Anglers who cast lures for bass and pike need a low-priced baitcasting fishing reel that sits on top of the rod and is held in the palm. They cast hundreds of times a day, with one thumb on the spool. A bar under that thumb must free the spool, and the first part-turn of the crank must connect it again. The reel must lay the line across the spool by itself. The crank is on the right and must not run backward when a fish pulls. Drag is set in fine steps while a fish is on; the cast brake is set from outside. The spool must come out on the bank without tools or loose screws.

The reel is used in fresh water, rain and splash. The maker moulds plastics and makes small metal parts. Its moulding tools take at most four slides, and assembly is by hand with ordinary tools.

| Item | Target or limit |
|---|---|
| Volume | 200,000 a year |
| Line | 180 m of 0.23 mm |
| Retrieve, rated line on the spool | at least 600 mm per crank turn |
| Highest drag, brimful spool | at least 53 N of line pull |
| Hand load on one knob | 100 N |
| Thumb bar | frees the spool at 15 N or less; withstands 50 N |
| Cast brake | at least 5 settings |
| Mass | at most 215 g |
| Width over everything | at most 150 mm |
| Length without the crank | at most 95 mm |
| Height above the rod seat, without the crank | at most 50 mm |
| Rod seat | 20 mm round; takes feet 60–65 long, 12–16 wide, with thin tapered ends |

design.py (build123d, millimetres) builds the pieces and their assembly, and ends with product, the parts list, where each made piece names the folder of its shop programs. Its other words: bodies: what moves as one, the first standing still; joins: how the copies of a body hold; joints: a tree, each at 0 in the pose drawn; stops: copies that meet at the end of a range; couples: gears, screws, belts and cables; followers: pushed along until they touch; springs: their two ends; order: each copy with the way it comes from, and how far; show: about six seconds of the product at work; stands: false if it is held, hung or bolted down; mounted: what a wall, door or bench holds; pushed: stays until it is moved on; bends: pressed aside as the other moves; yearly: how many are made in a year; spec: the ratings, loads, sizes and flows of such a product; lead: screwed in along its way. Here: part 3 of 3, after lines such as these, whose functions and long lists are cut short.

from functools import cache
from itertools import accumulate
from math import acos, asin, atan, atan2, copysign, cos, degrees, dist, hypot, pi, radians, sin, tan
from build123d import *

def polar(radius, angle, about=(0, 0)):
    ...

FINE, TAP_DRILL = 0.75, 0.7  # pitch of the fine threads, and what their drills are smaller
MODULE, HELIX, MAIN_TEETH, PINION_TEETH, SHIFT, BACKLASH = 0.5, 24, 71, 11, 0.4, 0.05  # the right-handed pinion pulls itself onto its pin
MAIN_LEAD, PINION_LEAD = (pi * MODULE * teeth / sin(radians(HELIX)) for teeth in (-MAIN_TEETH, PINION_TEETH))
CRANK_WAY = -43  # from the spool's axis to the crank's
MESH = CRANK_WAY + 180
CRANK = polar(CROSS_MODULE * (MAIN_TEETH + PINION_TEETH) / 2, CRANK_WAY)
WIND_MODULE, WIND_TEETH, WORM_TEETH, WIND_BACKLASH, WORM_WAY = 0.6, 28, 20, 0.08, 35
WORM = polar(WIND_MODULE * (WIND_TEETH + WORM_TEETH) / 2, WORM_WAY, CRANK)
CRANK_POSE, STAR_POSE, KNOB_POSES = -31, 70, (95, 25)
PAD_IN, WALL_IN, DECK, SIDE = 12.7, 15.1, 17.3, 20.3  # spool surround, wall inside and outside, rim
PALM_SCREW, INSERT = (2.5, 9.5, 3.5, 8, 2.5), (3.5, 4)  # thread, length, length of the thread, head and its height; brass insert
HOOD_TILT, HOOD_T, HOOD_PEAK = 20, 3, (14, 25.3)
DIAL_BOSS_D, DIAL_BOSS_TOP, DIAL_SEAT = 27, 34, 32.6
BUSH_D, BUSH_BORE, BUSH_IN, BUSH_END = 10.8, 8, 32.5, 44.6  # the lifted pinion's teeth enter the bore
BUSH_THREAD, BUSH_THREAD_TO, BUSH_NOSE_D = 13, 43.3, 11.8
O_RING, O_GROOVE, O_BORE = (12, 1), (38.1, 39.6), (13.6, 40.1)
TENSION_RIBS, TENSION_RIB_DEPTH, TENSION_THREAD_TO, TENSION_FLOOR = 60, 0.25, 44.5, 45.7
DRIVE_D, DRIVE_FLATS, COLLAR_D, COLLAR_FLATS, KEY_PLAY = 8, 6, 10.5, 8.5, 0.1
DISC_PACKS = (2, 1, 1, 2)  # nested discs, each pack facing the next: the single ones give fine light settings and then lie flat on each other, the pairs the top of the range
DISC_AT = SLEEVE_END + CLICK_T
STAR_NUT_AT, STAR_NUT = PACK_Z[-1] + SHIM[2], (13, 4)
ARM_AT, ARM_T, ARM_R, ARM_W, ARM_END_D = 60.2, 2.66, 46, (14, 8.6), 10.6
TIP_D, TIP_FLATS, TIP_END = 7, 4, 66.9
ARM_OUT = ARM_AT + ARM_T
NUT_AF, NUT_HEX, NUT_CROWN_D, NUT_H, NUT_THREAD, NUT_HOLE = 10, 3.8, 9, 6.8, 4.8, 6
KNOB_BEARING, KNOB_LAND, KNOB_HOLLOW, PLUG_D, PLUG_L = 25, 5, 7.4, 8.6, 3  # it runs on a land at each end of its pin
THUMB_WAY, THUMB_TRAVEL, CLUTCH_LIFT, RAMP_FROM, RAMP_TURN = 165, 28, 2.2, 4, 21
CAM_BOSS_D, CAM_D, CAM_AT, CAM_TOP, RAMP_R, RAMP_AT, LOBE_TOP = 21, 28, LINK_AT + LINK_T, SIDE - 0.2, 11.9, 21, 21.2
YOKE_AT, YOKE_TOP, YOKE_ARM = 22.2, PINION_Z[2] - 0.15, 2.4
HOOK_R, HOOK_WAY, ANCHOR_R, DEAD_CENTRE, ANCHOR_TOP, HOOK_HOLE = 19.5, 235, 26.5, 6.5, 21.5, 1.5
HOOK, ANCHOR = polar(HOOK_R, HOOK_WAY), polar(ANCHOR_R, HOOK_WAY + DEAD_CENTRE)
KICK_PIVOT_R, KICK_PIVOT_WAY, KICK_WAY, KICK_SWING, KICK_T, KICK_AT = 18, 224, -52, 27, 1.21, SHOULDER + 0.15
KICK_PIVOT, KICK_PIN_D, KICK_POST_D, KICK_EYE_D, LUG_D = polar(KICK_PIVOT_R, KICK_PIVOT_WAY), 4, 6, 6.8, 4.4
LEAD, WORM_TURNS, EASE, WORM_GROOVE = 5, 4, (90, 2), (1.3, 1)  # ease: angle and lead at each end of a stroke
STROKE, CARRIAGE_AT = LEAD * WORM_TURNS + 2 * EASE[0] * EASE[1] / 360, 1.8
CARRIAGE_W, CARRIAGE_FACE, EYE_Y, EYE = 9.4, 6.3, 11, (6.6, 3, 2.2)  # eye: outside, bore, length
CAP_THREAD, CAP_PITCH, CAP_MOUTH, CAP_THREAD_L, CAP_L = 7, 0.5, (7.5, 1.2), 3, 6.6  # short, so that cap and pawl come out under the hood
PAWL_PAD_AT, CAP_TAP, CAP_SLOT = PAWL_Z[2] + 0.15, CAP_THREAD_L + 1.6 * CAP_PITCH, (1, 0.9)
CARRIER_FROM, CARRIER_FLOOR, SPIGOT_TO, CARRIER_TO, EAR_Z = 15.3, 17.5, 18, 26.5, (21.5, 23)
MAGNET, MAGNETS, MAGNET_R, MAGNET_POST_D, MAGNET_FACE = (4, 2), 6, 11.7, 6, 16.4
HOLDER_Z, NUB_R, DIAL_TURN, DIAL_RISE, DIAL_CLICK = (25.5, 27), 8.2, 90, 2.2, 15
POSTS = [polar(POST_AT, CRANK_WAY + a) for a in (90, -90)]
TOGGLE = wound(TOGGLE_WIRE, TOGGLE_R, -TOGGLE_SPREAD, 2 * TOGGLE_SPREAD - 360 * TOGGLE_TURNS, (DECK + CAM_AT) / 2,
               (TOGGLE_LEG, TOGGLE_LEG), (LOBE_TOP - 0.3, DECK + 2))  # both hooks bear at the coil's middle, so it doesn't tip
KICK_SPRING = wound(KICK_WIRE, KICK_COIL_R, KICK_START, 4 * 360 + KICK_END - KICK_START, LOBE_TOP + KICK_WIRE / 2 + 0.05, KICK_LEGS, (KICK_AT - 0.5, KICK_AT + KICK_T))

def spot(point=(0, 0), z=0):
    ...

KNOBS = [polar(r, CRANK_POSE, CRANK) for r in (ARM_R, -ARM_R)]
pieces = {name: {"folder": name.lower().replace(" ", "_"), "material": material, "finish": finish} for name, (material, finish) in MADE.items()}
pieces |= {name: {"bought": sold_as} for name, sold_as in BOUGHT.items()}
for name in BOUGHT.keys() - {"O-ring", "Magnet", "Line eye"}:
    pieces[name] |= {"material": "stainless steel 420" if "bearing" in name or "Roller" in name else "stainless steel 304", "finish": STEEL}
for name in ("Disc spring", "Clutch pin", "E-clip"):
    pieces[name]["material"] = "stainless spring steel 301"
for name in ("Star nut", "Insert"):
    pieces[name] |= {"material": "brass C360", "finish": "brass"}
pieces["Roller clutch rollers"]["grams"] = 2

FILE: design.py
for name in ("Click washer", "Kick spring", "Disc spring", "Knob plug"):
    pieces[name]["flexible"] = True
pieces["Knob pin"]["set"] = True
pieces["Line eye"] |= {"material": "ceramic", "finish": "#8a8a90 plastic", "grams": 0.2}


def thread(male, d, pitch, start, end):
    return {"male": male, "d": d, "pitch": pitch, "from": [0, 0, start], "to": [0, 0, end]}

pieces["Drive shaft"]["threads"] = [thread(True, DRIVE_D, FINE, DISC_AT, ARM_AT), thread(True, TIP_D, FINE, ARM_OUT - 1, TIP_END)]
pieces["Crank nut"]["threads"] = [thread(False, TIP_D, FINE, 0, NUT_THREAD)]
pieces["Tension bush"]["threads"] = [thread(True, BUSH_THREAD, FINE, O_GROOVE[1], BUSH_THREAD_TO)]

pieces["Tension knob"]["threads"] = [thread(False, BUSH_THREAD, FINE, O_BORE[1], TENSION_THREAD_TO)]
pieces["Palm screw"]["threads"] = [thread(True, PALM_SCREW[0], 0.45, PALM_SCREW[2] - PALM_SCREW[1], -PALM_SCREW[1])]
pieces["Pawl cap"]["threads"] = [thread(False, CAP_THREAD, CAP_PITCH, CAP_MOUTH[1], CAP_TAP)]
pieces["Carriage"]["threads"] = [{**thread(True, CAP_THREAD, CAP_PITCH, 0, 0), "from": [CARRIAGE_FACE, 0, 0], "to": [CARRIAGE_FACE + CAP_THREAD_L, 0, 0]}]

RIGHT, LEFT, FRONT = [1, 0, 0], [-1, 0, 0], [0, 1, 0]
THUMB = [0, *polar(1, THUMB_WAY)]
DISCS = [f"Disc spring-{k + 1}" for k in range(sum(DISC_PACKS))]


def copies(*names):
    return [name if name[-1].isdigit() else name + "-1" for name in names]


def put(way, travel, *names):
    """One step for each name; names in a tuple go in together."""
    return [{"put": [n if n[0] == "@" else copies(n)[0] for n in (name if isinstance(name, tuple) else [name])], "from": way, "travel": travel} for name in names]


def group(name, first, *steps):
    return [{"group": name, "steps": [{"put": copies(first)}, *sum(steps, [])]}]


def rings(bearing, k=1):
    return f"{bearing} bearing inner ring-{k}", f"{bearing} bearing outer ring-{k}"


def joint(name, kind, on, point, axis, **more):
    return {"name": name, "type": kind, "on": on, "moves": name, "at": point, "axis": axis, **more}


product = {
    "name": "Baitcasting reel", "yearly": 200000, "pieces": pieces, "stands": False, "mounted": ["Frame-1"],
    "bodies": {
        "frame": ["Frame-1"],
        "crank": copies("Drive shaft", "Shaft bearing inner ring", "Shaft screw", "Wind gear", "Ratchet", "Small drag washer", "Main gear",
                        "Large drag washer", "Pressure plate", "Sleeve", "Roller clutch rollers", "Crank bearing inner ring", "Click washer",
                        *DISCS, "Crank arm", "Crank nut", "Lock plate", "Lock screw", "Knob pin", "Knob pin-2",
                        "Knob washer", "Knob washer-2", "Knob screw", "Knob screw-2"),
        "star": copies("Star", "Star nut", "Shim"),
        "front knob": copies("Knob", "Knob plug"), "rear knob": copies("Knob-2", "Knob plug-2"),
        "spool": copies("Spool", "Spool shaft", "Clutch pin", "Spool bearing inner ring", "Spool bearing inner ring-2"),
        "pinion bearing": ["Pinion bearing inner ring-1"], "pinion": ["Pinion-1"], "yoke": ["Yoke-1"], "kick pawl": ["Kick pawl-1"],
        "thumb bar": copies("Thumb bar", "Link", "Thumb screw", "Cam"),
        "worm": copies("Worm", "Worm gear", "E-clip", "E-clip-2"),
        "carriage": copies("Carriage", "Line eye", "Pawl cap", "Thrust pad-3"), "pawl": ["Pawl-1"],
        "tension knob": copies("Tension knob", "Thrust pad"),
        "dial": ["Dial-1"], "magnets": ["Magnet holder-1", *[f"Magnet-{k + 1}" for k in range(MAGNETS)]]},
    "joins": [[*copies(a, b), how] for a, b, how in [
        ("Spool", "Spool shaft", "press"), ("Clutch pin", "Spool shaft", "press"),
        ("Tension bush", "Gear cover", "overmould"), ("Clutch housing", "Gear cover", "overmould"),
        ("Spool bearing outer ring", "Tension bush", "press"), ("Spool bearing outer ring-2", "Brake carrier", "press"),
        ("Roller clutch cup", "Clutch housing", "press"), ("Crank bearing outer ring", "Clutch housing", "press"), ("Star nut", "Star", "press"),
        ("Knob pin", "Crank arm", "stake"), ("Knob pin-2", "Crank arm", "stake"), ("Knob plug", "Knob", "press"), ("Knob plug-2", "Knob-2", "press"),
        ("Pinion bush", "Tension bush", "press"), ("Insert", "Frame", "press"), ("Insert-2", "Frame", "press"),
        ("Worm gear", "Worm", "press"), ("Line eye", "Carriage", "overmould"), ("Thrust pad", "Tension knob", "glue"),
        *[(f"Magnet-{k + 1}", "Magnet holder", "glue") for k in range(MAGNETS)]]],
    "joints": [
        joint("crank", "hinge", "frame", spot(CRANK, SIDE), LEFT),  # the roller clutch lets it turn forward only
        joint("pinion bearing", "hinge", "frame", spot(z=SIDE), RIGHT),
        joint("spool", "hinge", "pinion bearing", spot(), RIGHT),  # its turn against the pinion
        joint("pinion", "screw", "pinion bearing", spot(z=YOKE_AT), RIGHT, pitch=PINION_LEAD, range=[0, 360 * CLUTCH_LIFT / PINION_LEAD]),  # it slides along its teeth
        joint("yoke", "slide", "frame", spot(z=YOKE_AT), RIGHT, range=[0, CLUTCH_LIFT]),
        joint("thumb bar", "hinge", "frame", spot(z=CAM_AT), RIGHT, range=[0, THUMB_TRAVEL]),
        joint("kick pawl", "hinge", "thumb bar", spot(KICK_PIVOT, KICK_AT), RIGHT, range=[0, KICK_SWING]),
        joint("star", "screw", "crank", spot(CRANK, STAR_NUT_AT), LEFT, pitch=FINE, range=[-330, 600], holds_by=["Click washer-1", "Star-1"]),
        joint("front knob", "hinge", "crank", spot(KNOBS[0], ARM_OUT + KNOB_BEARING / 2), RIGHT),
        joint("rear knob", "hinge", "crank", spot(KNOBS[1], ARM_OUT + KNOB_BEARING / 2), RIGHT),
        joint("worm", "hinge", "frame", spot(WORM), RIGHT),
        joint("carriage", "slide", "frame", spot(WORM, CARRIAGE_AT), RIGHT, range=[-STROKE / 2 - CARRIAGE_AT, STROKE / 2 - CARRIAGE_AT]),
        joint("pawl", "hinge", "carriage", spot(WORM, CARRIAGE_AT), FRONT, range=[-5, 5]),  # its play in one flight; at each end it swivels 40 degrees
        joint("tension knob", "screw", "frame", spot(z=BUSH_END), LEFT, pitch=FINE, range=[-2700, 30], comes_out=True, holds_by=["O-ring-1", "Tension knob-1"]),
        joint("dial", "hinge", "frame", spot(z=-DIAL_SEAT), LEFT, range=[0, DIAL_TURN], holds_by=["Dial-1", "Magnet holder-1"]),
        joint("magnets", "slide", "frame", spot(z=-HOLDER_Z[0]), RIGHT, range=[0, DIAL_RISE + 0.2])],
    "stops": [{"joint": "star", "at": -330, "between": ["Star-1", "Crank arm-1"]}, {"joint": "kick pawl", "at": 0, "between": ["Kick pawl-1", "Cam-1"]}]
    + [{"joint": "thumb bar", "at": end, "between": ["Link-1", "Frame-1"]} for end in (0, THUMB_TRAVEL)]
    + [{"joint": "dial", "at": end, "between": ["Dial-1", "Magnet holder-1"]} for end in (0, DIAL_TURN)],
    "couples": [
        {"follows": "pinion bearing", "drive": "crank", "ratio": MAIN_TEETH / PINION_TEETH, "between": ["Pinion-1", "Main gear-1"]},
        {"follows": "pinion", "drive": "yoke", "ratio": 360 / PINION_LEAD, "between": ["Pinion-1", "Yoke-1"]},
        {"follows": "worm", "drive": "crank", "ratio": WIND_TEETH / WORM_TEETH, "between": ["Worm gear-1", "Wind gear-1"]},
        {"follows": "carriage", "drive": "worm", "ratio": -LEAD / 360, "between": ["Pawl-1", "Worm-1"]}],
    "followers": [
        {"joint": "spool", "between": ["Clutch pin-1", "Pinion-1"], "pushed": True},  # free while the pinion is lifted
        {"joint": "yoke", "between": ["Yoke-1", "Cam-1"], "toward": -1},
        {"joint": "magnets", "between": ["Magnet holder-1", "Dial-1"], "toward": -1}],
    "bends": [["Click washer-1", "Star-1"]],
    "springs": [
        *[{"copy": f"Yoke spring-{k + 1}", "from": ["yoke", spot(post, YOKE_TOP)], "to": ["frame", spot(post, BUSH_IN)]} for k, post in enumerate(POSTS)],
        {"copy": "Brake spring-1", "from": ["frame", spot(z=-CARRIER_FLOOR)], "to": ["magnets", spot(z=-HOLDER_Z[0])]},
        {"copy": "Kick spring-1", **{end: [body, spot((KICK_PIVOT[0] + tip[0], KICK_PIVOT[1] + tip[1]), tip[2])] for end, body, (_, _, tip) in
                                     zip(("from", "to"), ("thumb bar", "kick pawl"), KICK_SPRING["ends"])}},
        {"copy": "Toggle spring-1", "from": ["frame", spot(ANCHOR, TOGGLE["ends"][1][2][2])], "to": ["thumb bar", spot(HOOK, TOGGLE["ends"][0][2][2])]}],  # its coil floats between the hooks
    "order": [
        {"put": ["Frame-1"]}, *put(LEFT, 8, ("Insert", "Insert-2")),
        *put(RIGHT, 55, "Link"), *put(THUMB, 14, "Thumb bar"), *put([-v for v in THUMB], 8, "Thumb screw"),
        *put(RIGHT, 20, rings("Pinion"), "Toggle spring", "Cam", "Cam plate", ("Plate screw-3", "Plate screw-4")),
        *group("carriage", "Carriage", put(FRONT, 5, "Line eye")), *put(FRONT, 25, "@carriage"), *put(RIGHT, 45, "Shield tube", "Guide rod"),
        *group("worm", "Worm", put(RIGHT, 12, "Worm bush"), put(FRONT, 6, "E-clip-2"), put(RIGHT, 8, "Worm gear")),
        *put(RIGHT, 45, "@worm"), *put(LEFT, 10, "Worm bush-2"),
        {"put": ["E-clip-1"], "path": [[0, -5.5, 0], [-6, 0, 0]]}, *put(FRONT, 15, "Pawl", "Thrust pad-3", "Pawl cap"),
        *put([0, *polar(1, 90 - HOOD_TILT)], 25, "Hood"), *put(RIGHT, 8, "Hood screw"), *put(LEFT, 8, "Hood screw-2"),
        *group("drive shaft", "Drive shaft", put(LEFT, 10, "Retainer", rings("Shaft"), "Shaft screw")),
        *put(RIGHT, 20, "@drive shaft", ("Plate screw", "Plate screw-2")), *put(RIGHT, 48, "Wind gear", "Ratchet"),
        *put(RIGHT, 15, "Kick spring", "Kick pawl"),
        *group("clutch", "Yoke", put([0, *polar(1, CRANK_WAY)], 10, "Pinion")), *put(RIGHT, 24, "@clutch", ("Yoke spring", "Yoke spring-2")),
        *put(RIGHT, 45, "Small drag washer"), put(RIGHT, 45, "Main gear")[0] | {"lead": MAIN_LEAD, "at": spot(CRANK)},
        *put(RIGHT, 45, "Large drag washer", "Pressure plate", "Sleeve"),
        *group("gear cover", "Gear cover", put(RIGHT, 15, ("Tension bush", "Clutch housing")), put(LEFT, 28, ("Roller clutch cup", "Roller clutch rollers"), "Pinion bush"),
               put(RIGHT, 15, rings("Crank"), rings("Spool"), "O-ring")),
        *put(RIGHT, 50, "@gear cover"), *put(RIGHT, 15, "Cover screw"), *put(LEFT, 12, ("Gearbox screw", "Gearbox screw-2")),
        *group("tension knob", "Tension knob", put(LEFT, 10, "Thrust pad")), *put(RIGHT, 10, "@tension knob"),
        *put(RIGHT, 20, "Click washer", *DISCS, "Shim"),
        *group("star", "Star", put(LEFT, 15, "Star nut")), *put(RIGHT, 25, "@star"),
        *group("crank", "Crank arm", put(RIGHT, 40, *[(name, name + "-2") for name in ("Knob pin", "Knob", "Knob washer", "Knob screw", "Knob plug")])),
        *put(RIGHT, 10, "@crank", "Crank nut", "Lock plate", "Lock screw"),
        *group("spool", "Spool", put(LEFT, 60, "Spool shaft"), put([0, *polar(1, MESH)], 10, "Clutch pin")), *put(LEFT, 70, "@spool"),
        *group("magnets", "Magnet holder", put(RIGHT, 5, tuple(f"Magnet-{k + 1}" for k in range(MAGNETS)))),
        *group("carrier", "Brake carrier", put(RIGHT, 8, "Thrust pad-2", rings("Spool", 2))),
        *group("palm cover", "Palm cover", put(RIGHT, 18, "Dial", "@magnets", "Brake spring", "@carrier", ("Carrier screw", "Carrier screw-2"))),
        *put(LEFT, 15, "@palm cover", ("Palm screw", "Palm screw-2"))],
    "show": [{"move": {"dial": 75, "tension knob": -90}, "seconds": 0.8}, {"move": {"star": 90}, "seconds": 0.6},
             {"move": {"thumb bar": THUMB_TRAVEL}, "seconds": 0.6}, {"move": {"crank": 9}, "seconds": 0.2, "steady": True},
             {"move": {"crank": 46, "thumb bar": DEAD_CENTRE - 1, "kick pawl": KICK_SWING - 1.5}, "seconds": 0.5, "steady": True},
             {"move": {"crank": 52, "thumb bar": 0, "kick pawl": 0}, "seconds": 0.1, "steady": True},
             {"move": {"crank": 540}, "seconds": 3.4, "steady": True}],
    "spec": {"size": [136, None, None], "grams": 213,
             "work": [{"drive": "thumb bar", "by": "finger", "out": "yoke", "travel": 2}],
             "loads": [{"on": "Spool-1", "newtons": 53, "way": FRONT},  # the line's pull at full drag
                       {"on": "Knob-1", "newtons": 100, "way": [0, *polar(1, CRANK_POSE - 90)]},  # winding against it
                       {"joint": "thumb bar", "newtons": 50}]},
}
